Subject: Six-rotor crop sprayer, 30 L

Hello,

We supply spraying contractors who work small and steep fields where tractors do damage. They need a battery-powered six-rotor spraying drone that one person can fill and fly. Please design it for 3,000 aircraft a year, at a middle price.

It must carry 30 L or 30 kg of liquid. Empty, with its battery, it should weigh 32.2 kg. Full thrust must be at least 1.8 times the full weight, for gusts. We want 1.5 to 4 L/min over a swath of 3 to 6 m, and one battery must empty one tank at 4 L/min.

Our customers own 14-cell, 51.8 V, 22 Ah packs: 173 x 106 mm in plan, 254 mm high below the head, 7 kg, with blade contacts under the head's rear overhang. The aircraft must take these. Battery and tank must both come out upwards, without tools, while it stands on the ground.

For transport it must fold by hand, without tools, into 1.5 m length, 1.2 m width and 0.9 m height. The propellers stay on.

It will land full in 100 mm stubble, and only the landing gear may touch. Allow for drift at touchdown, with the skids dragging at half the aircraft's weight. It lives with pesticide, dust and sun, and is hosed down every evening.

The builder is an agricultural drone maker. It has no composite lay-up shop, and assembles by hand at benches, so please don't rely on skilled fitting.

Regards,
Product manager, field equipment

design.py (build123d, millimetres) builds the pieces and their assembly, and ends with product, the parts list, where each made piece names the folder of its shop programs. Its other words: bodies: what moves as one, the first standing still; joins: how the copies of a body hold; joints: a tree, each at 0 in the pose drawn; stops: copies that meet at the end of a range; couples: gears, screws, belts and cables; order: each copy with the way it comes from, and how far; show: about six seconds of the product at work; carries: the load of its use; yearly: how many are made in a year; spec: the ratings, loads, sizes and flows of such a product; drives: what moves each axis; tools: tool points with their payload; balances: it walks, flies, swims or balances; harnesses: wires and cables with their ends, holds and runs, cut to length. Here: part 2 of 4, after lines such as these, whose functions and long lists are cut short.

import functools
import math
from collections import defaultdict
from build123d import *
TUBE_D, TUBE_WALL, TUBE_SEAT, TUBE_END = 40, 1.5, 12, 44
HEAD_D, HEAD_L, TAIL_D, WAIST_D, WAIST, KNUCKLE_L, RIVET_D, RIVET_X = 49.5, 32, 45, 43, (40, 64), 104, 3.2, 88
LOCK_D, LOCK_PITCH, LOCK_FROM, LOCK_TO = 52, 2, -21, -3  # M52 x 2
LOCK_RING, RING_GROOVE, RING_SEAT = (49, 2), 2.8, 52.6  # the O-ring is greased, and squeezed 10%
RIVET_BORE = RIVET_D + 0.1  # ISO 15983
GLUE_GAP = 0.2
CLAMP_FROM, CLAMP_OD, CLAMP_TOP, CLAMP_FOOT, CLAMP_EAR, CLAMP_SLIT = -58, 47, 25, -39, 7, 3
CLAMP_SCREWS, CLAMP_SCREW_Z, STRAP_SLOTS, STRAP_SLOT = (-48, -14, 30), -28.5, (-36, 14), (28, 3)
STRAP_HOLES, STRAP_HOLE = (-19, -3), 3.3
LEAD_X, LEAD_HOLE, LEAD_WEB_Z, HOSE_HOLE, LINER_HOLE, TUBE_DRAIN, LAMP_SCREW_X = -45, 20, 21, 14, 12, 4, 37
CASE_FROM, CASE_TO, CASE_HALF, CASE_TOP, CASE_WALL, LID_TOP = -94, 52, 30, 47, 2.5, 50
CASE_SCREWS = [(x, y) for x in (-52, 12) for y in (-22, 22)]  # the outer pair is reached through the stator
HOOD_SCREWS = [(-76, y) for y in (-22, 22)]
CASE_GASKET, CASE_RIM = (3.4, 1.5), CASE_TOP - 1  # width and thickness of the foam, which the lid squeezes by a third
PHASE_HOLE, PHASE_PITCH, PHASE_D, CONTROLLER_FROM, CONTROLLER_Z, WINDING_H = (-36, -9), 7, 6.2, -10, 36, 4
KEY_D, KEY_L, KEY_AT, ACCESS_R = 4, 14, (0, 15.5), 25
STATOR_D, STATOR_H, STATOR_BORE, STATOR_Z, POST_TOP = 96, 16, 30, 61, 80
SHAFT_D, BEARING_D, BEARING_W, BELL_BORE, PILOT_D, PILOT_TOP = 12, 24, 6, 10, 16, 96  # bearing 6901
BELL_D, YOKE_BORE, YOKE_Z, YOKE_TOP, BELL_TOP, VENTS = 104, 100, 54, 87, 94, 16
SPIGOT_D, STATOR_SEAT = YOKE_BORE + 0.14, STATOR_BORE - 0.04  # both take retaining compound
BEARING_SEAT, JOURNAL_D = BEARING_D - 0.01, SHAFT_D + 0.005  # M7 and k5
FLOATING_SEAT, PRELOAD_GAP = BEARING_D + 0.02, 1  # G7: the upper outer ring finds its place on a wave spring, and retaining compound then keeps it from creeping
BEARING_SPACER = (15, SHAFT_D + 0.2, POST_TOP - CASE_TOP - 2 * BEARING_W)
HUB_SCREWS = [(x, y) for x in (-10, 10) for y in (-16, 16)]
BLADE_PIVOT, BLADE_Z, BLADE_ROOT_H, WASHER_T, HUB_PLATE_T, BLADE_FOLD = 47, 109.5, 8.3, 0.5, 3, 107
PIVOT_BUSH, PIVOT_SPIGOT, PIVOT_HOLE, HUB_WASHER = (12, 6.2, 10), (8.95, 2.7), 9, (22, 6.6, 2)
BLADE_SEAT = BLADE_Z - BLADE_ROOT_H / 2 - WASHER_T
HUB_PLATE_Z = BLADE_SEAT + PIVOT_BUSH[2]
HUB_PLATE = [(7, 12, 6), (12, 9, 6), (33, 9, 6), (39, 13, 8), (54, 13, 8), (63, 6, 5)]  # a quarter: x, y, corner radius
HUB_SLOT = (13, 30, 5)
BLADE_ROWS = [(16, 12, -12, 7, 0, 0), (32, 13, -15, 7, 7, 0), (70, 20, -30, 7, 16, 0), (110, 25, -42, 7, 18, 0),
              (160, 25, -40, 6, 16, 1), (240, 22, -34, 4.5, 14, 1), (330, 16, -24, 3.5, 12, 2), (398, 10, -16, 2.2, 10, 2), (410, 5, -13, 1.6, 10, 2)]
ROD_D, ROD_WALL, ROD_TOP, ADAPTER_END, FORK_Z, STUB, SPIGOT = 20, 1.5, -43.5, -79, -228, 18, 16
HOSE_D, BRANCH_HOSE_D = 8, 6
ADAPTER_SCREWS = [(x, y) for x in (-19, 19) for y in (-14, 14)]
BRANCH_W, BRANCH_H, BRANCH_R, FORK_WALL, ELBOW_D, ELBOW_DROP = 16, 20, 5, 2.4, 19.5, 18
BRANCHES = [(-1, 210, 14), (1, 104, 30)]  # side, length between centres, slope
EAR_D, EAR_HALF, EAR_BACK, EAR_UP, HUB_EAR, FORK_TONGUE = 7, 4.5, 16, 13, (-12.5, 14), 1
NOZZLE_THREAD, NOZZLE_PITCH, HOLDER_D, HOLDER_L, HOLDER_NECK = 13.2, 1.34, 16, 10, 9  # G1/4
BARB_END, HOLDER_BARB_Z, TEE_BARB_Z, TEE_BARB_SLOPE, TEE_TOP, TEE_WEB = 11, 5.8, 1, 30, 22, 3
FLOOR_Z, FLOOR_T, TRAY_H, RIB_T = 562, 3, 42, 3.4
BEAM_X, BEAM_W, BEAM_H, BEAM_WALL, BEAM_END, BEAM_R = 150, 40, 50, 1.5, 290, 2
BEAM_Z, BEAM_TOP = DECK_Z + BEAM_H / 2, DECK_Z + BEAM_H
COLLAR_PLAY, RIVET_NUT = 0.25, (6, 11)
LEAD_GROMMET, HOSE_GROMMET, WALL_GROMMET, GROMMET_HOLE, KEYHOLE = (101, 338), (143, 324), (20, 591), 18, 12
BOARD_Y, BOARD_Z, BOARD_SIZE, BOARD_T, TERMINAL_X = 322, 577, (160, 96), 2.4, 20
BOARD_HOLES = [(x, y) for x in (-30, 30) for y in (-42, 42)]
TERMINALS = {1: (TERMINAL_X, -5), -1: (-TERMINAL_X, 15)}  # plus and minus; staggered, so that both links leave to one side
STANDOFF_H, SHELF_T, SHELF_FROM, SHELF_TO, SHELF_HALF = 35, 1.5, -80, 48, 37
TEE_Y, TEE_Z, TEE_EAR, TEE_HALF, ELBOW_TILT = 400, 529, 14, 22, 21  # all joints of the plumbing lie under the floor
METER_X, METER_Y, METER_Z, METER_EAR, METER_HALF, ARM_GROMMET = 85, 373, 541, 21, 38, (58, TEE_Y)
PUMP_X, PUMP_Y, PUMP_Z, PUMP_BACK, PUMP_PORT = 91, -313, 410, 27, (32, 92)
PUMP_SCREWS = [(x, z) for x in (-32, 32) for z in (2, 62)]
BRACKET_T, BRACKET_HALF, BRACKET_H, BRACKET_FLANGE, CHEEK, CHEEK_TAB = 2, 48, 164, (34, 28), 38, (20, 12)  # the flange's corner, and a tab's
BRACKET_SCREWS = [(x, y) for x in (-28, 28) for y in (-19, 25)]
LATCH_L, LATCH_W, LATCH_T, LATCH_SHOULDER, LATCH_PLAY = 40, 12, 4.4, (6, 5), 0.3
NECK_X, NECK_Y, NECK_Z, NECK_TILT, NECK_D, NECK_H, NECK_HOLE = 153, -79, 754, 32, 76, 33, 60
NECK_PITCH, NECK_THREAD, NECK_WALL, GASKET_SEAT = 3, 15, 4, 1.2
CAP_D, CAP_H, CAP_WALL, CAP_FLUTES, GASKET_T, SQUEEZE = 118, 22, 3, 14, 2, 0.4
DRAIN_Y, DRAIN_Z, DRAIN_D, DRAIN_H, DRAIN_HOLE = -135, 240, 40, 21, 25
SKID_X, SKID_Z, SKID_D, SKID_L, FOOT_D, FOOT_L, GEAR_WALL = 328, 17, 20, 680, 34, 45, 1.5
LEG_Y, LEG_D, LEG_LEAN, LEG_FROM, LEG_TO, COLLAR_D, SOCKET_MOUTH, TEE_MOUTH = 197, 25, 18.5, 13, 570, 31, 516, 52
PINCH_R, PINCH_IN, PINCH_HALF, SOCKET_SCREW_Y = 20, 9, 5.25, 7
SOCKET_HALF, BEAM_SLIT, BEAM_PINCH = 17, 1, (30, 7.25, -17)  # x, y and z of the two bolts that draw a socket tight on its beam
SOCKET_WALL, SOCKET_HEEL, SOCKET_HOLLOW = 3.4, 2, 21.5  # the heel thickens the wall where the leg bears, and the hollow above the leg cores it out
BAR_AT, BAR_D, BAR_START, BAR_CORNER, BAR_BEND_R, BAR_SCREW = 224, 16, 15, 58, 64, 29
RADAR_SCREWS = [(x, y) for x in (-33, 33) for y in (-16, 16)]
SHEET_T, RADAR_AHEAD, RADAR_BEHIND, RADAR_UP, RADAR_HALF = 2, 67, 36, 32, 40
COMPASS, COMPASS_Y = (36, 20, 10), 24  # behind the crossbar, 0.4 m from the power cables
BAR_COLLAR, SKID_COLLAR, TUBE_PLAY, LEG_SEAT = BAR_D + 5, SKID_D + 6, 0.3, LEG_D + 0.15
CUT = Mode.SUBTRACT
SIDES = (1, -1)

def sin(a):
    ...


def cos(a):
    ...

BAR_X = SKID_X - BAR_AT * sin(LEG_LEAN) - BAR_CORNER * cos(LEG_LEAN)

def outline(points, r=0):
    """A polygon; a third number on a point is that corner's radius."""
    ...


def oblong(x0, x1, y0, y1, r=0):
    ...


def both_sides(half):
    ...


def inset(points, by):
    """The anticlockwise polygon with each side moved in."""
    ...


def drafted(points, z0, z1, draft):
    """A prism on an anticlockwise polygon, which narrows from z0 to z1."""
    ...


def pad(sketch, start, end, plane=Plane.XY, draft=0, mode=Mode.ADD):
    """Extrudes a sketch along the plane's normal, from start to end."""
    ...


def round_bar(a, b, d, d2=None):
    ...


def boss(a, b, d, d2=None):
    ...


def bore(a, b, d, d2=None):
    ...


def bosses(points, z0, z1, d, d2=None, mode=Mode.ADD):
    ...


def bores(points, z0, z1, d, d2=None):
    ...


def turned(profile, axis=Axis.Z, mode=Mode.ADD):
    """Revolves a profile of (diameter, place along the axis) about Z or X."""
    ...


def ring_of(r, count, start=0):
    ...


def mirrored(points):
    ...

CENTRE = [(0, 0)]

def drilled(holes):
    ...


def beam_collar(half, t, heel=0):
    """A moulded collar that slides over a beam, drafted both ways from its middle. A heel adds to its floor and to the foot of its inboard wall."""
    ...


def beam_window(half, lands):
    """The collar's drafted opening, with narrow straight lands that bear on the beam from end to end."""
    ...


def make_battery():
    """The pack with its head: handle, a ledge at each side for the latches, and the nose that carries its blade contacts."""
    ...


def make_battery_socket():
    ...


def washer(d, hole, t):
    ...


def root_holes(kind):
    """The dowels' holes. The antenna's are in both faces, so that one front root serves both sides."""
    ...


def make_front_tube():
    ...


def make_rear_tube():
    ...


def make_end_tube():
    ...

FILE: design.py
# Drives
def clamp_section():
    """The extruded section: a ring between the motor's flange and two footed ears, which are slit apart later."""
    ear, foot = CLAMP_EAR, CLAMP_FOOT
    with BuildSketch() as section:
        Circle(CLAMP_OD / 2)
        add(outline(both_sides([(14, 15), (18, CLAMP_TOP - 6, 1), (29, CLAMP_TOP - 6, 1), (29, CLAMP_TOP, 0.5)])))
        add(outline(both_sides([(19, foot, 1), (19, foot + 5, 1), (ear, foot + 5, 0.5), (ear, -20)])))
        Circle(TUBE_D / 2, mode=CUT)
        add(oblong(-CLAMP_SLIT / 2, CLAMP_SLIT / 2, foot, foot + 3 * CLAMP_SLIT), mode=CUT)
    return section.sketch.face()


def make_tube_clamp():
    with BuildPart() as clamp:
        pad(clamp_section(), CLAMP_FROM, TUBE_END, Plane.YZ)
        pad(oblong(CLAMP_FROM, TUBE_END, -CLAMP_SLIT / 2, CLAMP_SLIT / 2), CLAMP_FOOT, 0, mode=CUT)
        with BuildSketch(Plane.XZ):
            with Locations([(x, 0) for x in STRAP_SLOTS]):
                SlotOverall(*STRAP_SLOT, rotation=90)
        extrude(amount=CLAMP_OD, both=True, mode=CUT)
        for x in CLAMP_SCREWS:
            bore((x, -CLAMP_EAR, CLAMP_SCREW_Z), (x, 0, CLAMP_SCREW_Z), 4.5)
            bore((x, CLAMP_EAR, CLAMP_SCREW_Z), (x, 0, CLAMP_SCREW_Z), 4)
        bore((LAMP_SCREW_X, -CLAMP_OD, 0), (LAMP_SCREW_X, 0, 0), 3.3)
        drilled([((x, -CLAMP_OD, 0), (0, 1, 0), STRAP_HOLE, 2 * CLAMP_OD) for x in STRAP_HOLES])
        bores(CASE_SCREWS, CLAMP_TOP - 7, CLAMP_TOP, 4)
        bores(ADAPTER_SCREWS, CLAMP_FOOT, CLAMP_FOOT + 6, 3)
        bores([(LEAD_X, 0)], 0, CLAMP_TOP, LEAD_HOLE)
        bores(CENTRE, CLAMP_FOOT, 0, LINER_HOLE)
    return clamp.part


def case_corners(depth):
    w = CASE_HALF
    return [(x, y, 5 - depth) for x, y in inset([(CASE_FROM, -w), (CASE_TO - 12, -w), (CASE_TO, 12 - w), (CASE_TO, w - 12), (CASE_TO - 12, w), (CASE_FROM, w)], depth)]


def case_plan(depth=0):
    return outline(case_corners(depth))


def make_controller_case():
    """The lid comes tight on the screws' pads, which stand above the gasket's rim."""
    floor = CLAMP_TOP + CASE_WALL
    with BuildPart() as case:
        pad(case_plan(), CASE_RIM, CLAMP_TOP, draft=2)
        pad(case_plan(CASE_WALL), CASE_RIM, floor, draft=2.2, mode=CUT)
        for x, y in CASE_SCREWS:
            pad(oblong(x - 5.2, x + 5.2, y - math.copysign(5.6, y), math.copysign(CASE_HALF - 1.4, y), 3), floor, CASE_RIM, draft=2.2)
        for x, y in HOOD_SCREWS:
            pad(oblong(x - 4.7, x + 4.7, y - math.copysign(4.7, y), math.copysign(CASE_HALF - 1.4, y), 3), floor, CASE_RIM, draft=2.2)
        bosses(CASE_SCREWS, CASE_RIM, CASE_TOP, 8.8, 8.7)
        bosses(HOOD_SCREWS, CASE_RIM, CASE_TOP, 7.9, 7.8)
        bores(CASE_SCREWS, CLAMP_TOP, CASE_TOP, 4.5, 5.8)
        bores(HOOD_SCREWS, CASE_TOP, CASE_TOP - 8, 3.3, 2.9)
        bores(HOOD_SCREWS, CLAMP_TOP, CASE_TOP - 10.5, 5, 4.2)
        bores([(LEAD_X, 0)], CLAMP_TOP, floor, LEAD_HOLE, LEAD_HOLE + 0.3)
    return case.part


def make_case_gasket():
    wide, thick = CASE_GASKET
    with BuildPart() as gasket:
        pad(case_plan(), 0, thick)
        pad(case_plan(wide), 0, thick, mode=CUT)
    return gasket.part


def hood(depth, z):
    with BuildPart() as lump:
        pad(outline(inset([(CASE_FROM + 1, -25), (-59, -25), (-59, 25), (CASE_FROM + 1, 25)], depth), 5 - depth), z, 64 - depth, draft=4)
        split(bisect_by=Plane((-60, 0, 54), z_dir=(1, 0, 1)).offset(-depth), keep=Keep.BOTTOM)
        for x, y in HOOD_SCREWS:
            r = 4.5 + depth
            pad(oblong(x - r, x + r, y - math.copysign(r, y), 2 * y, r - 0.5), z, 65, draft=-3, mode=CUT)
    return lump.part


def motor_base_casting():
    """The case's lid, with its hood and the post for stator and bearings."""
    low, high, mid = CASE_TOP + BEARING_W, POST_TOP - BEARING_W, (CASE_TOP + POST_TOP) / 2
    with BuildPart() as base:
        pad(case_plan(), CASE_TOP, LID_TOP, draft=3)
        add(hood(0, LID_TOP))
        add(hood(CASE_WALL, CASE_TOP), mode=CUT)
        turned([(0, LID_TOP), (36, LID_TOP), (33.4, LID_TOP + 1.5), (32.8, STATOR_Z), (STATOR_BORE + 1.4, STATOR_Z), (STATOR_BORE + 0.5, POST_TOP), (0, POST_TOP)])
        turned([(0, CASE_TOP), (BEARING_D - 0.3, CASE_TOP), (BEARING_D - 0.9, low), (22, low), (21, mid), (22, high), (BEARING_D - 0.9, high), (BEARING_D - 0.3, POST_TOP), (0, POST_TOP)], mode=CUT)
        bores(CASE_SCREWS + HOOD_SCREWS, CASE_TOP, LID_TOP, 4.8, 4.5)
        bores([PHASE_HOLE], CASE_TOP, LID_TOP, GROMMET_HOLE + 0.2, GROMMET_HOLE - 0.2)
    return base.part


def make_motor_base():
    with BuildPart() as base:
        add(motor_base_casting())
        turned([(STATOR_SEAT, STATOR_Z), (40, STATOR_Z), (40, POST_TOP), (STATOR_SEAT - 1, POST_TOP), (STATOR_SEAT, POST_TOP - 0.5)], mode=CUT)
        bores([KEY_AT], STATOR_Z, POST_TOP, KEY_D)
        for z, s, seat, deep in ((CASE_TOP, 1, BEARING_SEAT, BEARING_W), (POST_TOP, -1, FLOATING_SEAT, BEARING_W + PRELOAD_GAP)):
            turned([(0, z), (BEARING_D + 0.8, z), (seat, z + 0.4 * s), (seat, z + deep * s), (0, z + deep * s)], mode=CUT)
    return base.part


def make_speed_controller():
    """A potted board with two capacitors, whose heat spreader is bonded under the motor base. The phases' joints are potted after soldering"""
    with BuildPart() as unit:
        pad(oblong(CONTROLLER_FROM, 45, -15.5, 15.5, 2), CONTROLLER_Z - 6, CONTROLLER_Z + 6)
        pad(oblong(16, 44, -14, 14, 2), CONTROLLER_Z + 6, CASE_TOP)
        for y in (-7, 7):
            boss((-4, y, CONTROLLER_Z - 1.5), (22, y, CONTROLLER_Z - 1.5), 12)
    return unit.part


def make_stator():
    """36 wound teeth on a spoked hub"""
    with BuildPart() as stator:
        with BuildSketch():
            Circle(STATOR_D / 2)
            Circle(STATOR_BORE / 2, mode=CUT)
            with PolarLocations(STATOR_D / 2, 36):
                Rectangle(3, 2, mode=CUT)
            with PolarLocations(ACCESS_R, 6):
                Circle(6, mode=CUT)
            with Locations(KEY_AT):
                Circle(KEY_D / 2, mode=CUT)
        extrude(amount=STATOR_H)
        turned([(64, 0), (67, -WINDING_H), (89, -WINDING_H), (92, 0), (92, STATOR_H), (89, STATOR_H + WINDING_H), (67, STATOR_H + WINDING_H), (64, STATOR_H)])
    return stator.part


def make_magnet_ring():
    with BuildPart() as ring:
        turned([(YOKE_BORE, YOKE_Z), (BELL_D + 1, YOKE_Z), (BELL_D + 2, YOKE_Z + 0.5), (BELL_D + 2, YOKE_Z + 3), (BELL_D, YOKE_Z + 3.5), (BELL_D, YOKE_TOP), (YOKE_BORE, YOKE_TOP)])
        with BuildSketch(Plane.XY.offset(STATOR_Z - 1)):  # 42 magnets
            with PolarLocations(STATOR_D / 2 + 1.5, 42):
                Rectangle(2, 6)
        extrude(amount=STATOR_H + 2)
    return ring.part


def bell_casting(stock):
    """The rotor's cap. The gaps between the teeth of its rim are the cooling vents."""
    under, r = BELL_TOP - 3, BELL_D / 2
    with BuildPart() as rim:
        turned([(YOKE_BORE - 5, under), (BELL_D, under), (BELL_D - 0.4, YOKE_TOP - stock), (SPIGOT_D + 3 * stock, YOKE_TOP - stock), (SPIGOT_D + 2 * stock, YOKE_TOP - 4), (YOKE_BORE - 4, YOKE_TOP - 4)])
        add([Rot(0, 0, (k + 0.5) * 360 / VENTS) * drafted([(r - 8, -7), (r + 2, -7), (r + 2, 7), (r - 8, 7)], YOKE_TOP - 4, under, 3) for k in range(VENTS)], mode=CUT)
    with BuildPart() as bell:
        turned([(0, PILOT_TOP), (PILOT_D - 0.2, PILOT_TOP), (PILOT_D, BELL_TOP), (BELL_D - 3, BELL_TOP), (BELL_D - 0.2, BELL_TOP - 1.2), (BELL_D, under), (23, under), (20.4, under - 1.5), (19.6, POST_TOP + 2), (15.6, POST_TOP + 1.5), (15.4, POST_TOP - stock), (0, POST_TOP - stock)])
        add(rim.part)
        add([Rot(0, 0, a + half) * drafted([(8, -1.4), (r - 3, -1.4), (r - 3, 1.4), (8, 1.4)], under, under - 4, 4) for a in (-360 / VENTS, 360 / VENTS, 90) for half in (0, 180)])
        bores(ring_of(ACCESS_R, 2), under, BELL_TOP, 4.6, 5)  # with the hub off, a key reaches the motor's screws
        bosses(HUB_SCREWS, under, under - 5, 9, 8.2)
        bores(CENTRE, POST_TOP - stock, PILOT_TOP, BELL_BORE - 0.6, BELL_BORE - 2)
    return bell.part


def make_bell():
    with BuildPart() as bell:
        add(bell_casting(0))
        bores(CENTRE, POST_TOP, PILOT_TOP, BELL_BORE)
        bores(HUB_SCREWS, POST_TOP, BELL_TOP, 4)
    return bell.part


SHAFT_HEAD, SHAFT_TOP, BELL_SEAT, SHAFT_THREAD = (15, 3), PILOT_TOP - 0.2, BELL_BORE - 0.03, (5, 13, 17)  # thread: size, tapped, drilled


def make_rotor_shaft():
    """Its head takes the thrust to the lower bearing. The bell slides on with retaining compound, and a screw clamps it, the inner rings and the spacer.
    The torque goes from the magnets through the bell to the hub, and not through the shaft."""
    (head, high), (d, tapped, deep) = SHAFT_HEAD, SHAFT_THREAD
    with BuildPart() as shaft:
        turned([(0, CASE_TOP - high), (head, CASE_TOP - high), (head, CASE_TOP), (JOURNAL_D, CASE_TOP), (JOURNAL_D, POST_TOP - 0.5), (JOURNAL_D - 0.6, POST_TOP - 0.2), (BELL_SEAT, POST_TOP - 0.2),
                (BELL_SEAT, SHAFT_TOP - 0.5), (BELL_SEAT - 1, SHAFT_TOP), (0, SHAFT_TOP)])
        bores(CENTRE, SHAFT_TOP, SHAFT_TOP - tapped, d)
        bores(CENTRE, SHAFT_TOP, SHAFT_TOP - deep, 4.2)
    return shaft.part


def make_bearing_spacer():
    """Stands between the inner rings, so that the shaft's screw doesn't load the balls."""
    return washer(*BEARING_SPACER)


def make_propeller_hub():
    """z = 0 lies on the bell. The middle stands just clear of the top plate, so that the bolts clamp the pivot bushes."""
    seat, top = BLADE_SEAT - BELL_TOP, HUB_PLATE_Z - 0.4 - BELL_TOP
    pivots = mirrored([(BLADE_PIVOT, 0)])
    with BuildPart() as pockets:  # a rib runs on between them to the pivot
        pad(outline([(-15.5, -8.4, 2), (9, -8.4, 8), (9, 8.4, 8), (-15.5, 8.4, 2)]), 0, seat - 5.5, draft=3)
        bores(CENTRE, 0, seat, 11.4, 12.5)
        add(drafted([(-20, -3.2), (12, -3.2), (12, 3.2), (-20, 3.2)], seat, 0, 2.5), mode=CUT)
    with BuildPart() as hub:
        pad(oblong(-BLADE_PIVOT, BLADE_PIVOT, -12, 12), 0, seat - 1, draft=2)
        pad(oblong(-33.5, 33.5, -11.4, 11.4, 5), seat - 1, seat + 0.3, draft=65)
        pad(oblong(-31, 31, -11, 11, 3), 0, top, draft=2)
        pad(oblong(-17, 17, -21.5, 21.5, 6), 0, 4, draft=3)
        bosses(pivots, 0, seat, 26, 25.2)
        for s in SIDES:  # cored from below
            pad(oblong(s * 11.5, s * 27.5, -7.6, 7.6, 2), 0, top - 3.5, draft=2.5, mode=CUT)
            add(Rot(0, 0, 90 - 90 * s) * Pos(BLADE_PIVOT, 0) * pockets.part, mode=CUT)
        bores(CENTRE, 0, top - 3.5, PILOT_D + 0.25, PILOT_D - 1.1)
        bores(HUB_SCREWS, 0, 4, 4.4, 4.9)
        bores(pivots, 0, seat, 6)
    return hub.part


def hub_plate_outline():
    return both_sides([*[(x, -y, r) for x, y, r in HUB_PLATE], *HUB_PLATE[::-1]])


def make_hub_plate():
    with BuildPart() as plate:
        with BuildSketch():
            add(outline(hub_plate_outline()))
            with Locations(mirrored([((HUB_SLOT[0] + HUB_SLOT[1]) / 2, 0)])):
                SlotCenterToCenter(HUB_SLOT[1] - HUB_SLOT[0], HUB_SLOT[2], mode=CUT)
            with Locations(mirrored([(BLADE_PIVOT, 0)])):
                Circle(PIVOT_HOLE / 2, mode=CUT)
            Circle(3.2, mode=CUT)
        extrude(amount=HUB_PLATE_T)
    return plate.part


def blade(hand):
    """Lofted through cambered sections; hand is 1 for a rotor that turns anticlockwise."""
    sections = []
    for x, lead, trail, t, pitch, rise in BLADE_ROWS:
        def spot(u, side):
            y, z = lead + (trail - lead) * u, side * (1.3 * t * math.sqrt(u) * (1 - u) + 0.3 * u) + pitch * 0.45 * u * (1 - u)
            return (x, hand * (y * cos(pitch) - z * sin(pitch)), rise + y * sin(pitch) + z * cos(pitch))
        stations = (1, 0.75, 0.5, 0.3, 0.14, 0.04)
        skin = [*[spot(u, 1) for u in stations], spot(0, 1), *[spot(u, -1) for u in stations[::-1]]]
        sections.append(Face(Wire([Edge.make_spline([Vector(p) for p in skin], parameters=list(range(len(skin)))), Edge.make_line(skin[-1], skin[0])])))
    with BuildPart() as piece:
        loft(sections)
        pad(outline([(-13, -13, 12), (19, -13, 2), (19, 13, 2), (-13, 13, 12)]), -BLADE_ROOT_H / 2, BLADE_ROOT_H / 2)
        bores(CENTRE, -BLADE_ROOT_H, BLADE_ROOT_H, PIVOT_BUSH[0] + 0.1)
    return piece.part


def make_blade_ccw():
    return blade(1)


def make_blade_cw():
    return blade(-1)


def make_blade_washer():
    return washer(24, PIVOT_BUSH[0] + 0.2, WASHER_T)


def make_pivot_bush():
    """Its spigot sits in the hub plate, which so ties the two blades together and takes half of their 3.3 kN."""
    (d, hole, high), (spigot, long) = PIVOT_BUSH, PIVOT_SPIGOT
    with BuildPart() as bush:
        turned([(hole, 0), (d, 0), (d, high), (spigot, high), (spigot, high + long - 0.3), (spigot - 0.6, high + long), (hole, high + long)])
    return bush.part


def make_lamp():
    """Plugs the tube's end; x = 0 is its shoulder."""
    spigot = TUBE_D - 2 * TUBE_WALL - 0.4
    with BuildPart() as lamp:
        turned([(31, -14), (spigot - 1.5, -14), (spigot, -13), (spigot, 0), (44, 0), (44, 14), (40, 15), (37, 26), (30, 28), (14, 28), (11, 26.8), (0, 26.8), (0, 0), (31, 0)], Axis.X)
        add([Rot(k * 45, 0, 0) * round_bar((13, 0, 19.5), (26, 0, 17.5), 5, 4) for k in range(8)])
        pad(oblong(9, 24, -7, 7, 3), -38, -15)
        bore((LAMP_SCREW_X - TUBE_END, -20, 0), (LAMP_SCREW_X - TUBE_END, 0, 0), 2.4)
        pad(oblong(-3, 3, -2.4, 2.4), 0, 4.5, Plane.YZ, mode=CUT)  # JST PH 2
    return lamp.part


# Nozzle drops. The liquid stays in hoses and their fittings; adapter, rod and fork only carry them.
def make_drop_adapter():
    """Its bore is snug on the hose, and goes on as a liner that keeps the hose off the edges of clamp and tube"""
    liner = -TUBE_D / 2 - 1
    with BuildPart() as adapter:
        pad(oblong(-24, 24, -19, 19, 5), CLAMP_FOOT, ROD_TOP, draft=2)
        turned([(0, ROD_TOP), (ROD_D + GLUE_GAP, ROD_TOP), (ROD_D + GLUE_GAP, ADAPTER_END + 0.5), (ROD_D + 1.2, ADAPTER_END), (25, ADAPTER_END), (26.5, -52), (28.5, -51), (29, CLAMP_FOOT), (0, CLAMP_FOOT)])
        bosses(CENTRE, CLAMP_FOOT, liner, LINER_HOLE - 0.5, LINER_HOLE - 0.9)
        bores(CENTRE, ROD_TOP, liner, HOSE_D, HOSE_D + 1)
        bores(ADAPTER_SCREWS, ROD_TOP, CLAMP_FOOT, 3.4)
    return adapter.part


def plain_tube(d, t, length):
    return washer(d, d - 2 * t, length)


ROD_L = ROD_TOP - FORK_Z - STUB


def make_drop_rod():
    return plain_tube(ROD_D, ROD_WALL, ROD_L)


NOZZLE_PLACES = [Pos(s * length * cos(slope), 0, -length * sin(slope)) * Rot(0, 0, 90 - 90 * s) for s, length, slope in BRANCHES]
FORK_EARS = [HUB_EAR, *[(s * ((length - EAR_BACK) * cos(slope) + EAR_UP * sin(slope)), EAR_UP * cos(slope) - (length - EAR_BACK) * sin(slope)) for s, length, slope in BRANCHES]]
BRANCH_PLANES = [Plane((0, 0, 0), x_dir=(0, 1, 0), z_dir=(s * cos(slope), 0, -sin(slope))) for s, _, slope in BRANCHES]


def branch_section(depth):
    w, h, r = BRANCH_W / 2 - depth, BRANCH_H / 2 - depth, BRANCH_R - depth
    return outline([(0, -h), (w, 0.25 - h, r), (w, h - 0.25, r), (0, h), (-w, h - 0.25, r), (-w, 0.25 - h, r)])


@functools.cache
def fork_skin(depth):
    """The forked boom that carries two nozzles, a depth under its outer face."""
    less = 2 * depth
    spigot = ROD_D - 2 * ROD_WALL - 1.5 * GLUE_GAP - less
    with BuildPart() as elbow:
        turned([(0, 12 - depth), (15 - less, 11.5 - depth), (ELBOW_D - less, 8 - depth / 2), (ELBOW_D - less, -ELBOW_DROP), (0, -ELBOW_DROP)])
    with BuildPart() as fork:
        turned([(0, depth - 12), (ROD_D - 6 - less, depth - 11.6), (ROD_D - less, -7), (ROD_D - less, STUB - depth), (spigot, STUB - depth), (spigot, STUB + SPIGOT), (0, STUB + SPIGOT)])
        for (_, length, _), plane, place in zip(BRANCHES, BRANCH_PLANES, NOZZLE_PLACES):
            pad(branch_section(depth), 0, length, plane)
            add(place * elbow.part)
    return fork.part


def fork_half(s):
    """The left shell's tongue lies in the right one's rebate, and three screws shut them round the tee and the nozzle holders."""
    rib = HOLDER_L - ELBOW_DROP
    with BuildPart() as lip:
        add(fork_skin(FORK_WALL / 2 + 0.05 * s))
        add(fork_skin(FORK_WALL), mode=CUT)
        pad(oblong(-300, 300, -100, STUB - FORK_WALL - 1), 0, FORK_TONGUE - 0.1 * s, Plane.XZ, mode=Mode.INTERSECT)
        add([place * round_bar((0, 0, -ELBOW_DROP), (0, 0, rib + 2.5 + 0.1 * s), ELBOW_D + 0.1 * s) for place in NOZZLE_PLACES], mode=CUT)
    with BuildPart() as bulkhead:  # its hexagon keeps a holder from turning
        with BuildSketch(Plane.XY.offset(rib)):
            Circle(HOLDER_D / 2)
            RegularPolygon((HOLDER_NECK + 0.2) / 2, 6, major_radius=False, rotation=30, mode=CUT)
        extrude(amount=2)
    with BuildPart() as half:
        add(fork_skin(0))
        pad(branch_section(-0.8), 12, 24, BRANCH_PLANES[0])
        pad(oblong(HUB_EAR[0] - 3, -9, 5, HUB_EAR[1]), -2.4, 2.4, Plane.XZ)
        add([round_bar((x, 0, z), (x, s * EAR_HALF, z), EAR_D, EAR_D - 0.3) for x, z in FORK_EARS])
        add(fork_skin(FORK_WALL), mode=CUT)
        add([place * round_bar((0, 0, -ELBOW_DROP), (0, 0, rib), HOLDER_D) for place in NOZZLE_PLACES], mode=CUT)
        add([place * bulkhead.part for place in NOZZLE_PLACES])
        pad(oblong(-3.5, 3.5, -6.8, -5.2), -s * 8.4, -s * TEE_WEB / 2, Plane.XZ, 1)  # bears on the tee's web
        split(bisect_by=Plane((0, 0, 0), z_dir=(0, s, 0)), keep=Keep.TOP)
        add(lip.part, mode=Mode.ADD if s > 0 else CUT)
        drilled([((x, 0, z), (0, s, 0), 1.7 if s > 0 else 2.4, EAR_HALF) for x, z in FORK_EARS])
    return half.part


def make_left_fork_shell():
    return fork_half(1)


def make_right_fork_shell():
    return fork_half(-1)


TEE_BARBS = [Pos(0, 0, TEE_BARB_Z) * Rot(0, s * (90 + TEE_BARB_SLOPE), 0) for s, *_ in BRANCHES]


def make_drop_tee():
    """Shares the arm's hose between the two branches"""
    hub = ROD_D - 2 * FORK_WALL
    with BuildPart() as tee:
        turned([(0, TEE_BARB_Z - 4), (8, TEE_BARB_Z - 4), (8, 4), (hub, 6), (hub, 15), (11.5, 15), (11.5, TEE_TOP), (0, TEE_TOP)])
        pad(oblong(-3.5, 3.5, -TEE_WEB / 2, TEE_WEB / 2), -8, TEE_BARB_Z - 4)
        add([barb * round_bar((0, 0, 0), (0, 0, BARB_END), BRANCH_HOSE_D - 0.2) for barb in TEE_BARBS])
        add([barb * round_bar((0, 0, 1), (0, 0, BARB_END), 3) for barb in TEE_BARBS], mode=CUT)
        bores(CENTRE, TEE_BARB_Z - 2.5, TEE_TOP, 5)
    return tee.part


def make_nozzle_holder():
    """An elbow with a hexagon neck; z = 0 is its mouth"""
    barb = ELBOW_DROP + HOLDER_BARB_Z
    with BuildPart() as holder:
        bosses(CENTRE, 0, HOLDER_L, HOLDER_D)
        with BuildSketch(Plane.XY.offset(HOLDER_L)):
            RegularPolygon(HOLDER_NECK / 2, 6, major_radius=False, rotation=30)
        extrude(amount=2.2)
        turned([(0, HOLDER_L + 2.2), (13, HOLDER_L + 2.2), (13, HOLDER_L + 4), (9, HOLDER_L + 6), (9, barb + 3), (0, barb + 3)])
        boss((0, 0, barb), (-BARB_END, 0, barb), BRANCH_HOSE_D - 0.2)
        bores(CENTRE, 0, HOLDER_L - 1.4, NOZZLE_THREAD)
        bores(CENTRE, 0, barb + 1.6, 5)
        bore((0, 0, barb), (-BARB_END, 0, barb), 3)
    return holder.part


def make_nozzle():
    """Body with a drip-stop valve at its side, and a winged bayonet cap that holds the fan tip."""
    with BuildPart() as nozzle:
        turned([(6, 8), (NOZZLE_THREAD, 8), (NOZZLE_THREAD, 0), (18, 0), (18, -10), (14, -12), (14, -42), (22, -44), (23, -60), (19, -63), (11, -63), (9, -69), (1.5, -69), (1.5, -64), (6, -60)])
        for x0, x1, d in ((5, 18, 17), (18, 30, 25), (30, 42, 13)):
            boss((x0, 0, -24), (x1, 0, -24), d)
        add([round_bar((19, y, z - 24), (29, y, z - 24), 4) for y, z in ring_of(12.5, 6)])
        for s in SIDES:
            pad(oblong(-1.5, 1.5, s * 9, s * 18), -64, -46)
    return nozzle.part


# Landing gear
def leg_collar(frame, length):
    """A tube's socket along the frame's z with its mouth at the origin, and two pinch lugs toward x."""
    add(frame * round_bar((0, 0, 0), (0, 0, length), COLLAR_D))
    for s in SIDES:
        pad(oblong(10, PINCH_R + 6, 2, 2 * PINCH_IN - 2, 3), 0, s * PINCH_HALF, Plane(frame * Plane.XZ.location), 2)


def leg_way(frame, depth, through, hollow):
    """The leg's seat with its lead-in and its slit, and the hollow behind its shoulder."""
    slit = Solid.extrude(Plane.YZ * outline(both_sides([(1.3, 0), (1, 28)])), (30, 0, 0))
    behind = round_bar((0, 0, depth), (0, 0, depth + 0.9), LEG_SEAT, LEG_D - 3) + round_bar((0, 0, depth + 0.9), (0, 0, through), LEG_D - 3, hollow)
    return frame * (round_bar((0, 0, 0), (0, 0, depth), LEG_SEAT) + [round_bar((0, 0, 0), (0, 0, 0.6), LEG_SEAT + 1.2, LEG_SEAT), slit, behind])


def leg_seat(frame, depth, through, hollow):
    add([leg_way(frame, depth, through, hollow), frame * round_bar((PINCH_R, -10, PINCH_IN), (PINCH_R, 10, PINCH_IN), 4.5)], mode=CUT)


LEG_FRAME = Pos(SKID_X, 0, SKID_Z) * Rot(0, -LEG_LEAN, 0)
SOCKET_FRAME = Pos(-BEAM_X, 0, -BEAM_Z) * LEG_FRAME * Pos(0, 0, SOCKET_MOUTH)
TEE_FRAME = Pos(0, 0, TEE_MOUTH) * Rot(0, 180, 0)


SOCKET_SEAT, TEE_SEAT = (SOCKET_FRAME, LEG_TO - SOCKET_MOUTH, 70, SOCKET_HOLLOW), (TEE_FRAME, TEE_MOUTH - LEG_FROM, TEE_MOUTH, SKID_D - 3)
PINCH_HEADS = [(BEAM_PINCH[0], s * BEAM_PINCH[1], BEAM_PINCH[2] + PINCH_HALF) for s in SIDES]
SOCKET_HOLES = [((BEAM_W / 2 + 4, SOCKET_SCREW_Y, 0), (-1, 0, 0), 4.5, 7), *[(at, (0, 0, -1), 4.5, 13) for at in PINCH_HEADS]]


def socket_lands(stock=0):
    w, h = BEAM_W / 2, BEAM_H / 2
    return [*[oblong(s * 11, s * 17, e * (h - stock), e * (h + 1)) for s in SIDES for e in SIDES], *[oblong(s * (w - stock), s * (w + 1), -4, 4) for s in SIDES]]


def make_leg_socket(screw_holes=True):
    """A slit collar, which two bolts draw tight on the beam's top and bottom; the screw in its side only places it."""
    (x, _, z), w = BEAM_PINCH, BEAM_W / 2
    with BuildPart() as socket:
        for y in (-14.5, 0, 14.5):
            pad(oblong(y - 1.6, y + 1.6, z + 3, 25), BEAM_W / 2 + 2, BEAM_W / 2 + 7, Plane.YZ, 2)
        pad(outline([(BEAM_W / 2, -25), (BEAM_W / 2 + 8, -21), (BEAM_W / 2 + 8, 21), (BEAM_W / 2, 25)]), -SOCKET_HALF, SOCKET_HALF, Plane.XZ, mode=Mode.INTERSECT)
        beam_collar(SOCKET_HALF, SOCKET_WALL, SOCKET_HEEL)
        for s in SIDES:
            pad(oblong(w + 1, x + 5, z - PINCH_HALF, z + PINCH_HALF, 1), 0, s * SOCKET_HALF, Plane.XZ, 0.6)
        leg_collar(SOCKET_FRAME, 68)
        leg_seat(*SOCKET_SEAT)
        beam_window(SOCKET_HALF, socket_lands())
        for s in SIDES:
            pad(oblong(w - 1, x + 6, z - BEAM_SLIT / 2, z + BEAM_SLIT / 2), 0, s * SOCKET_HALF, Plane.XZ, -0.6, CUT)
        if screw_holes:
            drilled(SOCKET_HOLES)
    return socket.part


LEG_HOLES = [((0, -LEG_D / 2, BAR_AT - LEG_FROM), (0, 1, 0), 3.2, LEG_D + 2)]
SKID_HOLES = [((-SKID_D / 2, 0, SKID_L / 2 + s * LEG_Y), (1, 0, 0), 3.2, SKID_D + 2) for s in SIDES]


def make_leg():
    with BuildPart() as leg:
        add(plain_tube(LEG_D, GEAR_WALL, LEG_TO - LEG_FROM))
        drilled(LEG_HOLES)
    return leg.part


def make_skid():
    with BuildPart() as skid:
        add(plain_tube(SKID_D, GEAR_WALL, SKID_L))
        drilled(SKID_HOLES)
    return skid.part


def make_skid_tee():
    with BuildPart() as tee:
        for s in SIDES:
            boss((0, 0, 0), (0, s * 19, 0), SKID_COLLAR, SKID_COLLAR - 0.4)
        leg_collar(TEE_FRAME, TEE_MOUTH - LEG_FROM)
        boss((0, 0, LEG_FROM), (0, 0, 0), COLLAR_D, SKID_D + 4)
        leg_seat(*TEE_SEAT)
        for s in SIDES:
            bore((0, 0, 0), (0, s * 19, 0), SKID_D + TUBE_PLAY, SKID_D + TUBE_PLAY + 0.4)
        bore((-20, 0, 0), (20, 0, 0), 3.4)
    return tee.part


def make_bar_tee():
    with BuildPart() as tee:
        bosses(CENTRE, -15, 15, COLLAR_D)
        boss((0, 0, 0), (-40, 0, 0), BAR_COLLAR)
        bores(CENTRE, -15, 15, LEG_D + TUBE_PLAY)
        bore((-BAR_START, 0, 0), (-40, 0, 0), BAR_D + TUBE_PLAY)
        for x in (0, -BAR_SCREW):
            bore((x, -20, 0), (x, 20, 0), 3.4)
    return tee.part


def make_crossbar():
    run = BAR_CORNER - BAR_START
    ends = [(s * (BAR_X + run * cos(LEG_LEAN)), 0, run * sin(LEG_LEAN)) for s in SIDES]
    with BuildPart() as bar:
        with BuildLine() as path:
            FilletPolyline(ends[0], (BAR_X, 0, 0), (-BAR_X, 0, 0), ends[1], radius=BAR_BEND_R)
        with BuildSketch(Plane(ends[0], z_dir=(cos(LEG_LEAN), 0, sin(LEG_LEAN)))):
            Circle(BAR_D / 2)
            Circle(BAR_D / 2 - GEAR_WALL, mode=CUT)
        sweep(path=path.line)
        drilled(BAR_HOLES)
    return bar.part


BAR_HOLES = [((s * (BAR_X + (BAR_CORNER - BAR_SCREW) * cos(LEG_LEAN)), -BAR_D / 2, (BAR_CORNER - BAR_SCREW) * sin(LEG_LEAN)), (0, 1, 0), 3.2, BAR_D + 2) for s in SIDES]

def make_foot():
    """z = 0 is the skid's end."""
    with BuildPart() as foot:
        turned([(0, 5), (FOOT_D - 3, 5), (FOOT_D, 3.5), (FOOT_D, -3), (SKID_D + 5, 12 - FOOT_L), (SKID_D + 4, 5 - FOOT_L), (SKID_D + 1, 5 - FOOT_L), (SKID_D - 0.6, 6 - FOOT_L), (SKID_D - 0.6, 0), (0, 0)])
    return foot.part


def bent_angle(a, b, t=SHEET_T):
    """The section of a sheet bent once: legs a along x and b along y, the outer corner at the origin."""
    return outline([(0, 0, 2 * t), (a, 0), (a, t), (t, t, t), (t, b), (0, b)])


def make_radar_bracket():
    with BuildPart() as bracket:
        pad(bent_angle(RADAR_AHEAD + RADAR_BEHIND, 2 * RADAR_UP - 6), -RADAR_HALF, RADAR_HALF, Plane.YZ)
        bores([(x, RADAR_AHEAD + y) for x, y in RADAR_SCREWS], 0, SHEET_T, 4.3)
        bores([(0, 26)], 0, SHEET_T, 24)
        for x, z, d in (*[(x, z, 4.5) for x, z in RADAR_SCREWS], (0, 0, 24)):
            bore((x, 0, RADAR_UP + z), (x, SHEET_T, RADAR_UP + z), d)
    return bracket.part


def make_bar_saddle():
    """Stands 0.5 clear of the bracket, so that its screws clamp the crossbar."""
    low, screws = 0.5 - BAR_D / 2, [(0, y) for _, y in RADAR_SCREWS[:2]]
    with BuildPart() as saddle:
        pad(outline(both_sides([(11.5, low), (11, BAR_D / 2 + 3, 10.5)])), -6, 6, Plane.YZ)
        pad(oblong(-6, 6, -20, 20), low, 12, draft=1, mode=Mode.INTERSECT)
        pad(oblong(-2, 2, -16, 16), low, 3, draft=1)
        bosses(screws, low, 5, 9, 8.4)
        with BuildSketch(Plane.YZ):
            with Locations((0, -5)):
                SlotCenterToCenter(10, BAR_D, rotation=90)
        extrude(amount=7, both=True, mode=CUT)
        pad(outline(both_sides([(BAR_D / 2 + 0.5, low), (BAR_D / 2 - 0.1, -1)])), -7, 7, Plane.YZ, mode=CUT)
        bores(screws, low, 5, 3.35, 3.05)
    return saddle.part


def radar(aerial):
    with BuildPart() as unit:
        pad(oblong(-39, 39, -34, 34, 7), 0, 3)
        pad(oblong(-28.5, 28.5, -33, 33, 6), 3, 18, draft=4)
        bores(RADAR_SCREWS, 0, 3, 4.3)
        socket = ((0, 0, 0), (0, 0, 7)) if aerial else ((-28.5, 0, 10), (-21, 0, 10))  # M8 socket
        bore(*socket, 11.2)
        boss(*socket, 5)
        if aerial:
            boss((0, -30, 9), (0, -48, 9), 9, 5)
            boss((0, -47, 9), (-4, -108, 18), 2.5)
    return unit.part


def make_terrain_radar():
    return radar(False)


def make_obstacle_radar():
    return radar(True)


def make_compass():
    with BuildPart() as unit:
        w, d, h = COMPASS
        pad(oblong(-w / 2, w / 2, -d / 2, d / 2, 2), 0, h)
        chamfer(unit.edges().group_by(Axis.Z)[-1], 1)
    return unit.part


# Pumps and plumbing
def make_pump():
    """Motor below, diaphragm head above. The head can be turned, so that both inlets face the middle."""
    x, z = PUMP_PORT
    with BuildPart() as pump:
        turned([(0, 0), (48, 0), (52, 2), (52, 50), (46, 54), (0, 54)])
        pad(oblong(-23, 23, -25, 24, 5), 54, 104)
        pad(oblong(-18, 18, -20, 18, 4), 104, 123)
        pad(oblong(-14, 14, 62, 98, 6), 24, 29, Plane.XZ)
        pad(oblong(-38, 38, -6, 70, 4), 3 - PUMP_BACK, -PUMP_BACK, Plane.XZ)
        bosses(mirrored([(24, 16)]), 0, 70, 7)
        bosses(mirrored([(20, -21.5), (20, 20.5)]), 104, 106.5, 4.6)
        add([round_bar((u, -29, v), (u, -30.8, v), 5, 4) for u in (-9, 9) for v in (68, 92)])
        for u in (-19, 19):
            pad(oblong(u - 1, u + 1, -27, -22), 56, 102)
        boss((-x, 0, z), (x, 0, z), 13)
        bore((-x, 0, z), (x, 0, z), 7)
        for u, v in PUMP_SCREWS:
            bore((u, PUMP_BACK - 3, v), (u, PUMP_BACK, v), 4.3)
    return pump.part


CHEEK_HOLES = range(18, 150, 30)


def make_pump_bracket():
    """A channel, screwed under the tray by its flange and by a tab on each cheek, so that the pump's first mode lies above the rotors' 41 Hz.
    The origin is the outer corner of the flange's bend."""
    t, (half, reach), low = BRACKET_T, BRACKET_FLANGE, -BRACKET_H
    with BuildPart() as bracket:
        pad(Rot(0, 0, 180) * bent_angle(reach, BRACKET_H, t), -half, half, Plane.YZ)
        pad(outline(both_sides([(BRACKET_HALF, -t, 2 * t), (BRACKET_HALF, CHEEK), (BRACKET_HALF - t, CHEEK), (BRACKET_HALF - t, 0, t)])), low, -5 * t)
        pad(Pos(BRACKET_HALF, 0) * Rot(0, 0, 180) * bent_angle(BRACKET_HALF - CHEEK_TAB[0], 6 * t, t), -CHEEK, -CHEEK_TAB[1], Plane.XZ)
        mirror(about=Plane.YZ)
        bores(BRACKET_SCREWS, -t, 0, 4.3)
        for x, z in PUMP_SCREWS:
            bore((x, -t, PUMP_Z + z - FLOOR_Z), (x, 0, PUMP_Z + z - FLOOR_Z), 4.5)
        for z in CHEEK_HOLES:
            bore((-BRACKET_HALF, CHEEK / 2 + 2, low + z), (BRACKET_HALF, CHEEK / 2 + 2, low + z), 14)
    return bracket.part


def make_flow_meter():
    top = FLOOR_Z - METER_Z
    with BuildPart() as meter:
        bosses(CENTRE, -10, top, 34)
        bosses(ring_of(13, 4, 45), -10, -11.8, 5, 4)
        pad(oblong(-6, 6, -METER_EAR - 5, METER_EAR + 5, 4), top - 3, top)
        turned([(0, -METER_HALF), (7, -METER_HALF), (7, -27), (13, -27), (13, 27), (7, 27), (7, METER_HALF), (0, METER_HALF)], Axis.X)
        for s in SIDES:  # hose clamps
            boss((s * 30, 0, 0), (s * 36, 0, 0), 10.5)
        bore((-METER_HALF, 0, 0), (METER_HALF, 0, 0), 5)
        bores([(0, s * METER_EAR) for s in SIDES], 0, top, 3.2)
    return meter.part


def make_hose_tee():
    """Its branch points to -y, away from its ear."""
    with BuildPart() as tee:
        turned([(0, -TEE_HALF), (12, -TEE_HALF), (12, -19), (14.5, -19), (14.5, 19), (12, 19), (12, TEE_HALF), (0, TEE_HALF)], Axis.X)
        boss((0, 0, 0), (0, -15, 0), 12.6)
        pad(oblong(-4.5, 4.5, 0, TEE_EAR + 4.5, 3), -1.5, 1.5)
        bore((-TEE_HALF, 0, 0), (TEE_HALF, 0, 0), 6)
        bore((0, -15, 0), (0, -5, 0), 8)
        bore((0, -5, 0), (0, 0, 0), 5)
        bores([(0, TEE_EAR)], -5, 5, 3.2)
    return tee.part


def make_stem_elbow():
    with BuildPart() as piece:
        boss((7, 0, 0), (-18, 0, 0), 14.5)
        bosses(CENTRE, 0, TEE_Y - 15 - METER_Y, 12)
        bosses(CENTRE, 0, TEE_Y - 5 - METER_Y, 8)
        bore((3, 0, 0), (-18, 0, 0), 6)
        bores(CENTRE, 0, 30, 5)
    return piece.part


def grommet(hole, places=CENTRE, lip=3, tight=1.2):
    waist = GROMMET_HOLE + tight
    with BuildPart() as ring:
        turned([(0, -3.2), (GROMMET_HOLE + lip - 2, -3.2), (GROMMET_HOLE + lip, -1.6), (waist, -1.6), (waist, 1.6), (GROMMET_HOLE + 3, 1.6), (GROMMET_HOLE + 1, 3.2), (0, 3.2)])
        if hole:  # a thin lip seals on the wire or hose
            bores(places, -0.6, 0.6, hole)
            for s in SIDES:
                bores(places, s * 0.6, s * 3.2, hole, hole + 2)
    return ring.part


def make_grommet():
    return grommet(HOSE_D)


def make_battery_grommet():
    return grommet(11)


PHASE_WAYS = ring_of(PHASE_PITCH / math.sqrt(3), 3)


def make_phase_grommet():
    return grommet(PHASE_D, PHASE_WAYS, 1.4, 0.8)


LEAD_WAYS, LEAD_LEAN = {"leads": (-1.5, 11.6), "lamp": (7, 2.4)}, 15  # place across the arm, and bore


def make_lead_bush():
    """Grips the leads on their way through case, clamp and tube, and shuts the case off from the tube"""
    low, floor, d = TUBE_D / 2 - 4, CLAMP_TOP + CASE_WALL, LEAD_HOLE + 0.4
    with BuildPart() as bush:
        turned([(0, LEAD_WEB_Z - 4), (d - 3, LEAD_WEB_Z - 4), (d - 2.4, low), (d - 1, low), (d, low + 1), (d, floor), (d + 4, floor), (d + 4, floor + 1), (d - 1, floor + 1),
                (d - 2.4, floor), (d - 3, LEAD_WEB_Z + 4), (0, LEAD_WEB_Z + 4)])
        add([Pos(0, y, LEAD_WEB_Z) * Rot(0, LEAD_LEAN, 0) * round_bar((0, 0, -7), (0, 0, 7), size) for y, size in LEAD_WAYS.values()], mode=CUT)
    return bush.part


def make_blanking_plug():
    return grommet(0)


# Electronics
def make_distribution_board():
    with BuildPart() as board:
        with BuildSketch():
            Rectangle(*BOARD_SIZE)
            with Locations(BOARD_HOLES):
                Circle(1.6, mode=CUT)
            with Locations(*TERMINALS.values()):
                Circle(3.2, mode=CUT)
        extrude(amount=BOARD_T)
    return board.part


TERMINAL_H, CABLE_LUG_T, BATTERY_LUG_T = 11, 2, 3


def make_terminal_post():
    with BuildPart() as post:
        pad(oblong(-7, 7, -7, 7, 1), 0, TERMINAL_H)
        bores(CENTRE, 0, TERMINAL_H, 6)
    return post.part


SHELF_WINDOWS = (-56, -10, 30)


def make_electronics_plate():
    with BuildPart() as plate:
        pad(oblong(-SHELF_HALF, SHELF_HALF, SHELF_FROM, SHELF_TO, 5), 0, SHELF_T)
        bores(BOARD_HOLES, 0, SHELF_T, 3.4)
        bores([(0, y) for y in SHELF_WINDOWS], 0, SHELF_T, 18)
    return plate.part


def make_standoff():
    with BuildPart() as post:
        with BuildSketch():
            RegularPolygon(2.75, 6, major_radius=False)
        extrude(amount=STANDOFF_H)
        bosses(CENTRE, -6, 0, 3)
        bores(CENTRE, STANDOFF_H - 9, STANDOFF_H, 3)
    return post.part


# The units on the plate: size, place, and JST GH sockets as side, place along it and pins.
UNITS = {"Positioning unit": ((48, 38, 16), (0, SHELF_WINDOWS[0], 0), {"position": (1, 9, 4)}),
         "Flight controller": ((72, 48, 22), (0, SHELF_WINDOWS[1], 0), {"front": (-1, 15, 8), "rear": (-1, 2, 4), "radars": (-1, -8, 4), "flow 2": (-1, -17.5, 3),
                                                                        "supply": (1, 15, 6), "flow 1": (1, 3, 3), "radio": (1, -7, 3), "position": (1, -17, 4)}),
         "Power module": ((48, 30, 15), (0, SHELF_WINDOWS[2], 0), {"supply": (1, -6, 6)}),
         "Radio receiver": ((44, 32, 12), (0, SHELF_WINDOWS[0], 16), {"radio": (1, 0, 3)})}
AERIAL_SOCKET_Y = -10


def cased_unit(name):
    (w, d, h), _, sockets = UNITS[name]
    with BuildPart() as unit:
        pad(oblong(-w / 2, w / 2, -d / 2, d / 2, 3), 0, h)
        chamfer(unit.edges().group_by(Axis.Z)[-1], 1)
        for s, y, pins in sockets.values():
            half = 0.625 * pins + 0.8
            pad(oblong(y - half, y + half, h / 2 - 2.2, h / 2 + 2.2), s * w / 2, s * (w / 2 - 3), Plane.YZ, mode=CUT)
        if name == "Positioning unit":
            for s in SIDES:
                bore((s * w / 2, AERIAL_SOCKET_Y, h / 2), (s * (w / 2 - 4), AERIAL_SOCKET_Y, h / 2), 9.5)  # SMA
    return unit.part


def make_flight_controller():
    return cased_unit("Flight controller")


def make_power_module():
    return cased_unit("Power module")


def make_positioning_unit():
    return cased_unit("Positioning unit")


def make_radio_receiver():
    return cased_unit("Radio receiver")


# Standard parts
def machine_screw(d, length, head, high, key, button):
    crown = [(head, 0.15 * high), (0.88 * head, 0.45 * high), (0.45 * head, high)] if button else [(head, 0.9 * high), (0.9 * head, high)]
    with BuildPart() as screw:
        turned([(0, -length), (0.8 * d, -length), (d, 0.1 * d - length), (d, 0), (head, 0), *crown, (0, high)])
        with BuildSketch(Plane.XY.offset(high)):
            RegularPolygon(key / 2, 6, major_radius=False)
        extrude(amount=-0.55 * high, mode=CUT)
    return screw.part


def make_cap_screw(d, length):
    head, key = {3: (5.5, 2.5), 4: (7, 3), 5: (8.5, 4), 6: (10, 5)}[d]
    return machine_screw(d, length, head, d, key, False)


def make_button_screw(d, length):
    head, key = {3: (5.7, 2), 4: (7.6, 2.5), 6: (10.5, 4)}[d]
    return machine_screw(d, length, head, 0.55 * d, key, True)


def make_tapping_screw(d, length):
    with BuildPart() as screw:
        turned([(0, -length), (0.2 * d, -length), (d, 0.8 * d - length), (d, 0), (1.9 * d, 0), (1.9 * d, 0.48 * d), (1.25 * d, 0.83 * d), (0, 0.83 * d)])
        with BuildSketch(Plane.XY.offset(0.83 * d)):
            Rectangle(d, 0.25 * d)
            Rectangle(0.25 * d, d)
        extrude(amount=-0.45 * d, mode=CUT)
    return screw.part


def make_lock_nut(d):
    flats, body, high = {3: (5.5, 2.4, 4), 4: (7, 3.2, 5), 6: (10, 5.2, 7)}[d]
    with BuildPart() as nut:
        with BuildSketch():
            RegularPolygon(flats / 2, 6, major_radius=False)
        extrude(amount=body)
        bosses(CENTRE, body, high, 0.94 * flats, 0.8 * flats)
        bores(CENTRE, 0, high, d)
    return nut.part


def make_insert(d, length):
    with BuildPart() as insert:
        turned([(d, 0), (d + 1, 0), (d + 1, -length), (d, -length)])
    return insert.part


def make_pin(d, length):
    with BuildPart() as pin:
        bosses(CENTRE, 0, length, d)
        chamfer(pin.edges().filter_by(GeomType.CIRCLE), 0.4)
    return pin.part


def make_lock_ring():
    with BuildPart() as ring:
        Torus(sum(LOCK_RING) / 2, LOCK_RING[1] / 2)
    return ring.part


def make_rivet_nut():
    """As set: its head flush with the wall, its collar upset behind it."""
    d, long = RIVET_NUT
    with BuildPart() as nut:
        turned([(4.6, 0), (d + 1, 0), (d, -0.5), (d, -BEAM_WALL), (d + 2, -BEAM_WALL), (d + 2, -BEAM_WALL - 1.2), (d, -BEAM_WALL - 1.2), (d, -long), (4, -long), (4, -4), (4.6, -4)])
    return nut.part


def make_blind_rivet():
    """As set: its shank has swelled to fill the hole."""
    grip = (TAIL_D - TUBE_D) / 2 + TUBE_WALL + 0.15
    with BuildPart() as rivet:
        turned([(0, 1.2), (3.5, 1.2), (6.4, 0.6), (6.4, 0), (RIVET_BORE, 0), (RIVET_BORE, -grip), (4.6, -grip), (4, -grip - 1.6), (0, -grip - 2)])
    return rivet.part


def make_bearing_outer():
    return washer(BEARING_D, 15.9, BEARING_W)


def make_bearing_inner():
    return washer(15.8, SHAFT_D, BEARING_W)


def make_shaft_washer():
    return washer(15, 5.3, 1.2)


def make_wide_washer():
    return washer(18, 6.4, 1.6)


def make_thick_washer():
    return washer(17, 6.4, 3)


def wave_spring(d, hole, t, gap):
    # Drawn 0.2 higher than it sits, with flat crests
    r = d / 2 + 0.1
    wave = sorted(mirrored([(r, 0), (2 * r / 3, 0), (r / 3, gap + 0.2 - t)]))
    with BuildPart() as spring:
        pad(outline([*wave, *[(x, z + t) for x, z in wave[::-1]]]), -r, r, Plane.XZ)
        add(washer(d, hole, 2 * gap), mode=Mode.INTERSECT)
    return spring.part


def make_wave_washer():
    """Gives a blade 0.4 N m of drag, twice the moment of its weight."""
    return wave_spring(23.8, 13, 0.5, PIVOT_BUSH[2] - BLADE_ROOT_H - 2 * WASHER_T)


def make_preload_spring():
    return wave_spring(23.6, 19.5, 0.25, PRELOAD_GAP)


def make_hub_washer():
    return washer(*HUB_WASHER)


def make_latch_washer():
    return wave_spring(11, 6.4, 0.25, LATCH_SHOULDER[1] - LATCH_T)


def make_shoulder_screw():
    """z = 0 is the end of its shoulder."""
    d, long = LATCH_SHOULDER
    with BuildPart() as screw:
        turned([(0, -10), (3.2, -10), (4, -9.6), (4, 0), (d, 0), (d, long), (11, long), (11, long + 2.6), (10.2, long + 3), (0, long + 3)])
        with BuildSketch(Plane.XY.offset(long + 3)):
            RegularPolygon(1.5, 6, major_radius=False)
        extrude(amount=-2.2, mode=CUT)
    return screw.part


# The pieces: the function that draws each, and what it is.
NYLON, ALLOY, SHEET, DIECAST = "PA6-GF30", "aluminium 6061-T6", "aluminium 5052-H32", "aluminium A380"
DARK, BLACK, RUBBER, NATURAL = "#38393b plastic", "#2c2d2f paint", "black rubber", "#f0f0f0 plastic"
SEAL, FOAM, ANODISED = "rubber FKM", "foam", "#202123 paint"
SHAPES, PIECES = {}, {}


def made(name, material, finish, **more):
    folder = name.lower().replace(" ", "_")
    SHAPES[name], PIECES[name] = globals()["make_" + folder], {"folder": folder, "material": material, "finish": finish, **more}


def bought(name, shape, sold_as, **more):
    SHAPES[name], PIECES[name] = shape, {"bought": sold_as, **more}


def thread(d, pitch, a, b, male=False):
    return {"male": male, "d": d, "pitch": pitch, "from": list(a), "to": list(b)}


made("Tray", NYLON, DARK)
made("Canopy", "ASA", "#f7b90f plastic")
made("Tank", "HDPE", NATURAL)
made("Tank lug", "HDPE", NATURAL)
for name, d, finish in (("Filler", NECK_D, "#45433f plastic"), ("Drain", DRAIN_D, DARK)):
    made(f"{name} neck", "HDPE", NATURAL, threads=[thread(d, NECK_PITCH, (0, 0, 0), (0, 0, -NECK_THREAD), True)])
    made(f"{name} cap", "PP", finish, threads=[thread(d, NECK_PITCH, (0, 0, -GASKET_T), (0, 0, -NECK_THREAD))])
for name in ("Filler gasket", "Drain gasket"):
    made(name, SEAL, RUBBER)
for name in ("Tank pad", "Foot", "Beam bush"):
    made(name, "rubber EPDM", RUBBER)
made("Case gasket", FOAM, RUBBER)
for name in ("Tank stop", "Turn latch", "Battery cradle", "Leg socket", "Skid tee", "Bar tee", "Bar saddle", "Left fork shell", "Right fork shell", "Drop adapter"):
    made(name, NYLON, DARK)
for name in ("Front root", "Rear root", "End root"):
    made(name, DIECAST, BLACK, threads=[thread(LOCK_D, LOCK_PITCH, (LOCK_TO, 0, 0), (LOCK_FROM, 0, 0), True),
                                        *[thread(3, 0.5, at, Vector(at) + Vector(along) * 3.5) for at, along, d, _ in root_holes(name.split()[0].lower()) if d == 3]])
made("Lock sleeve", ALLOY, ANODISED, threads=[thread(LOCK_D, LOCK_PITCH, (LOCK_FROM + 0.5, 0, 0), (0, 0, 0))])
made("Knuckle", DIECAST, BLACK)
for name in ("Hollow dowel", "Bearing spacer"):
    made(name, ALLOY, "aluminium")
for name in ("Left beam", "Right beam", "Arch plate", "Leg", "Skid", "Crossbar", "Drop rod"):
    made(name, ALLOY, ANODISED)
made("Tube clamp", ALLOY, ANODISED, threads=[*[thread(4, 0.7, (x, 1.5, CLAMP_SCREW_Z), (x, CLAMP_EAR, CLAMP_SCREW_Z)) for x in CLAMP_SCREWS],
                                            *[thread(4, 0.7, (*p, CLAMP_TOP), (*p, CLAMP_TOP - 6)) for p in CASE_SCREWS],
                                            *[thread(3, 0.5, (*p, CLAMP_FOOT), (*p, CLAMP_FOOT + 5)) for p in ADAPTER_SCREWS]])
made("Controller case", DIECAST, BLACK)
made("Motor base", DIECAST, BLACK)
made("Bell", DIECAST, BLACK, threads=[thread(4, 0.7, (*p, BELL_TOP), (*p, BELL_TOP - 8)) for p in HUB_SCREWS])
made("Propeller hub", DIECAST, BLACK, threads=[thread(6, 1, (s * BLADE_PIVOT, 0, BLADE_SEAT - BELL_TOP), (s * BLADE_PIVOT, 0, 0)) for s in SIDES])
made("Rotor shaft", "stainless steel 303", "stainless steel", threads=[thread(5, 0.8, (0, 0, SHAFT_TOP), (0, 0, SHAFT_TOP - SHAFT_THREAD[1]))])
made("Pivot bush", "stainless steel 303", "stainless steel")
for name in ("Hub plate", "Radar bracket", "Pump bracket", "Electronics plate"):
    made(name, SHEET, ANODISED)
made("Distribution board", "FR4", "black plastic")

for name, shape, modulus, shear, grams in (("Front tube", make_front_tube, 70, 18, 166), ("Rear tube", make_rear_tube, 70, 18, 185), ("End tube", make_end_tube, 50, 22, 146)):
    bought(name, shape, f"roll-wrapped carbon fibre tube 40 x 37, {modulus} GPa lengthwise, {shear} GPa in shear, ground, supplied cut and drilled", material="carbon fibre", finish="#202123 plastic", grams=grams)
MOTOR = "frameless outrunner motor set 9616, 36 slots 42 poles, 100 rpm/V, 52 V 4800 W"
bought("Stator", make_stator, MOTOR, material="copper", finish="copper", grams=560)
bought("Magnet ring", make_magnet_ring, MOTOR, material="steel", finish=BLACK, grams=215)
bought("Speed controller", make_speed_controller, "potted FOC speed controller 14S 52 V 120 A with opto-isolated input", material="aluminium", finish="black plastic", grams=85)
for name, shape in (("Blade CCW", make_blade_ccw), ("Blade CW", make_blade_cw)):
    bought(name, shape, f"folding propeller blade 36 inch {name[6:]}, carbon-filled nylon", material=NYLON, finish="#48494b plastic", grams=115)
bought("Blade washer", make_blade_washer, "PTFE friction washer 12.2 x 24 x 0.5", material="PTFE", finish="grey plastic", grams=0.4)
SPRING = {"material": "stainless spring steel 301", "finish": "stainless steel", "flexible": True}
bought("Wave washer", make_wave_washer, "wave spring washer 13 x 23.8 x 0.5, 1.1 high free, 280 N at 0.7", grams=1.2, **SPRING)
bought("Preload spring", make_preload_spring, "bearing preload wave washer 19.5 x 23.6 x 0.25, 2 high free, 40 N at 1", grams=0.3, **SPRING)
bought("Lamp", make_lamp, "LED navigation lamp 5 V 1 W for a 40 mm tube", material="PC", finish=DARK, grams=30)
bought("Nozzle", make_nozzle, "fan nozzle 110-015 with ceramic tip, drip-stop valve and positionable G1/4 stud with O-ring and lock collar", material="acetal (POM)", finish=DARK, grams=30,
       threads=[thread(NOZZLE_THREAD, NOZZLE_PITCH, (0, 0, 0), (0, 0, 8), True)])
bought("Nozzle holder", make_nozzle_holder, "nozzle elbow, G1/4 female to a barb with ferrule for 6 mm hose, 10 bar", material="PP", finish=DARK, grams=3,
       threads=[thread(NOZZLE_THREAD, NOZZLE_PITCH, (0, 0, 0), (0, 0, HOLDER_L - 1.4))])
bought("Drop tee", make_drop_tee, "reducing Y-piece 120 degrees, 8 mm push-in to two barbs with ferrules for 6 mm hose, 10 bar", material="PP", finish="black plastic", grams=4)
bought("Battery", make_battery, "lithium battery pack 14S 51.8 V 22 Ah with protection board, thermistor, fuse and power switch, 25 C", material="ABS", finish=DARK, grams=7000)
bought("Battery socket", make_battery_socket, "anti-spark blade socket 60 V 300 A (500 A for 30 s) with floating contacts and lugged leads", material="PBT-GF30 V0", finish="black plastic", grams=140)
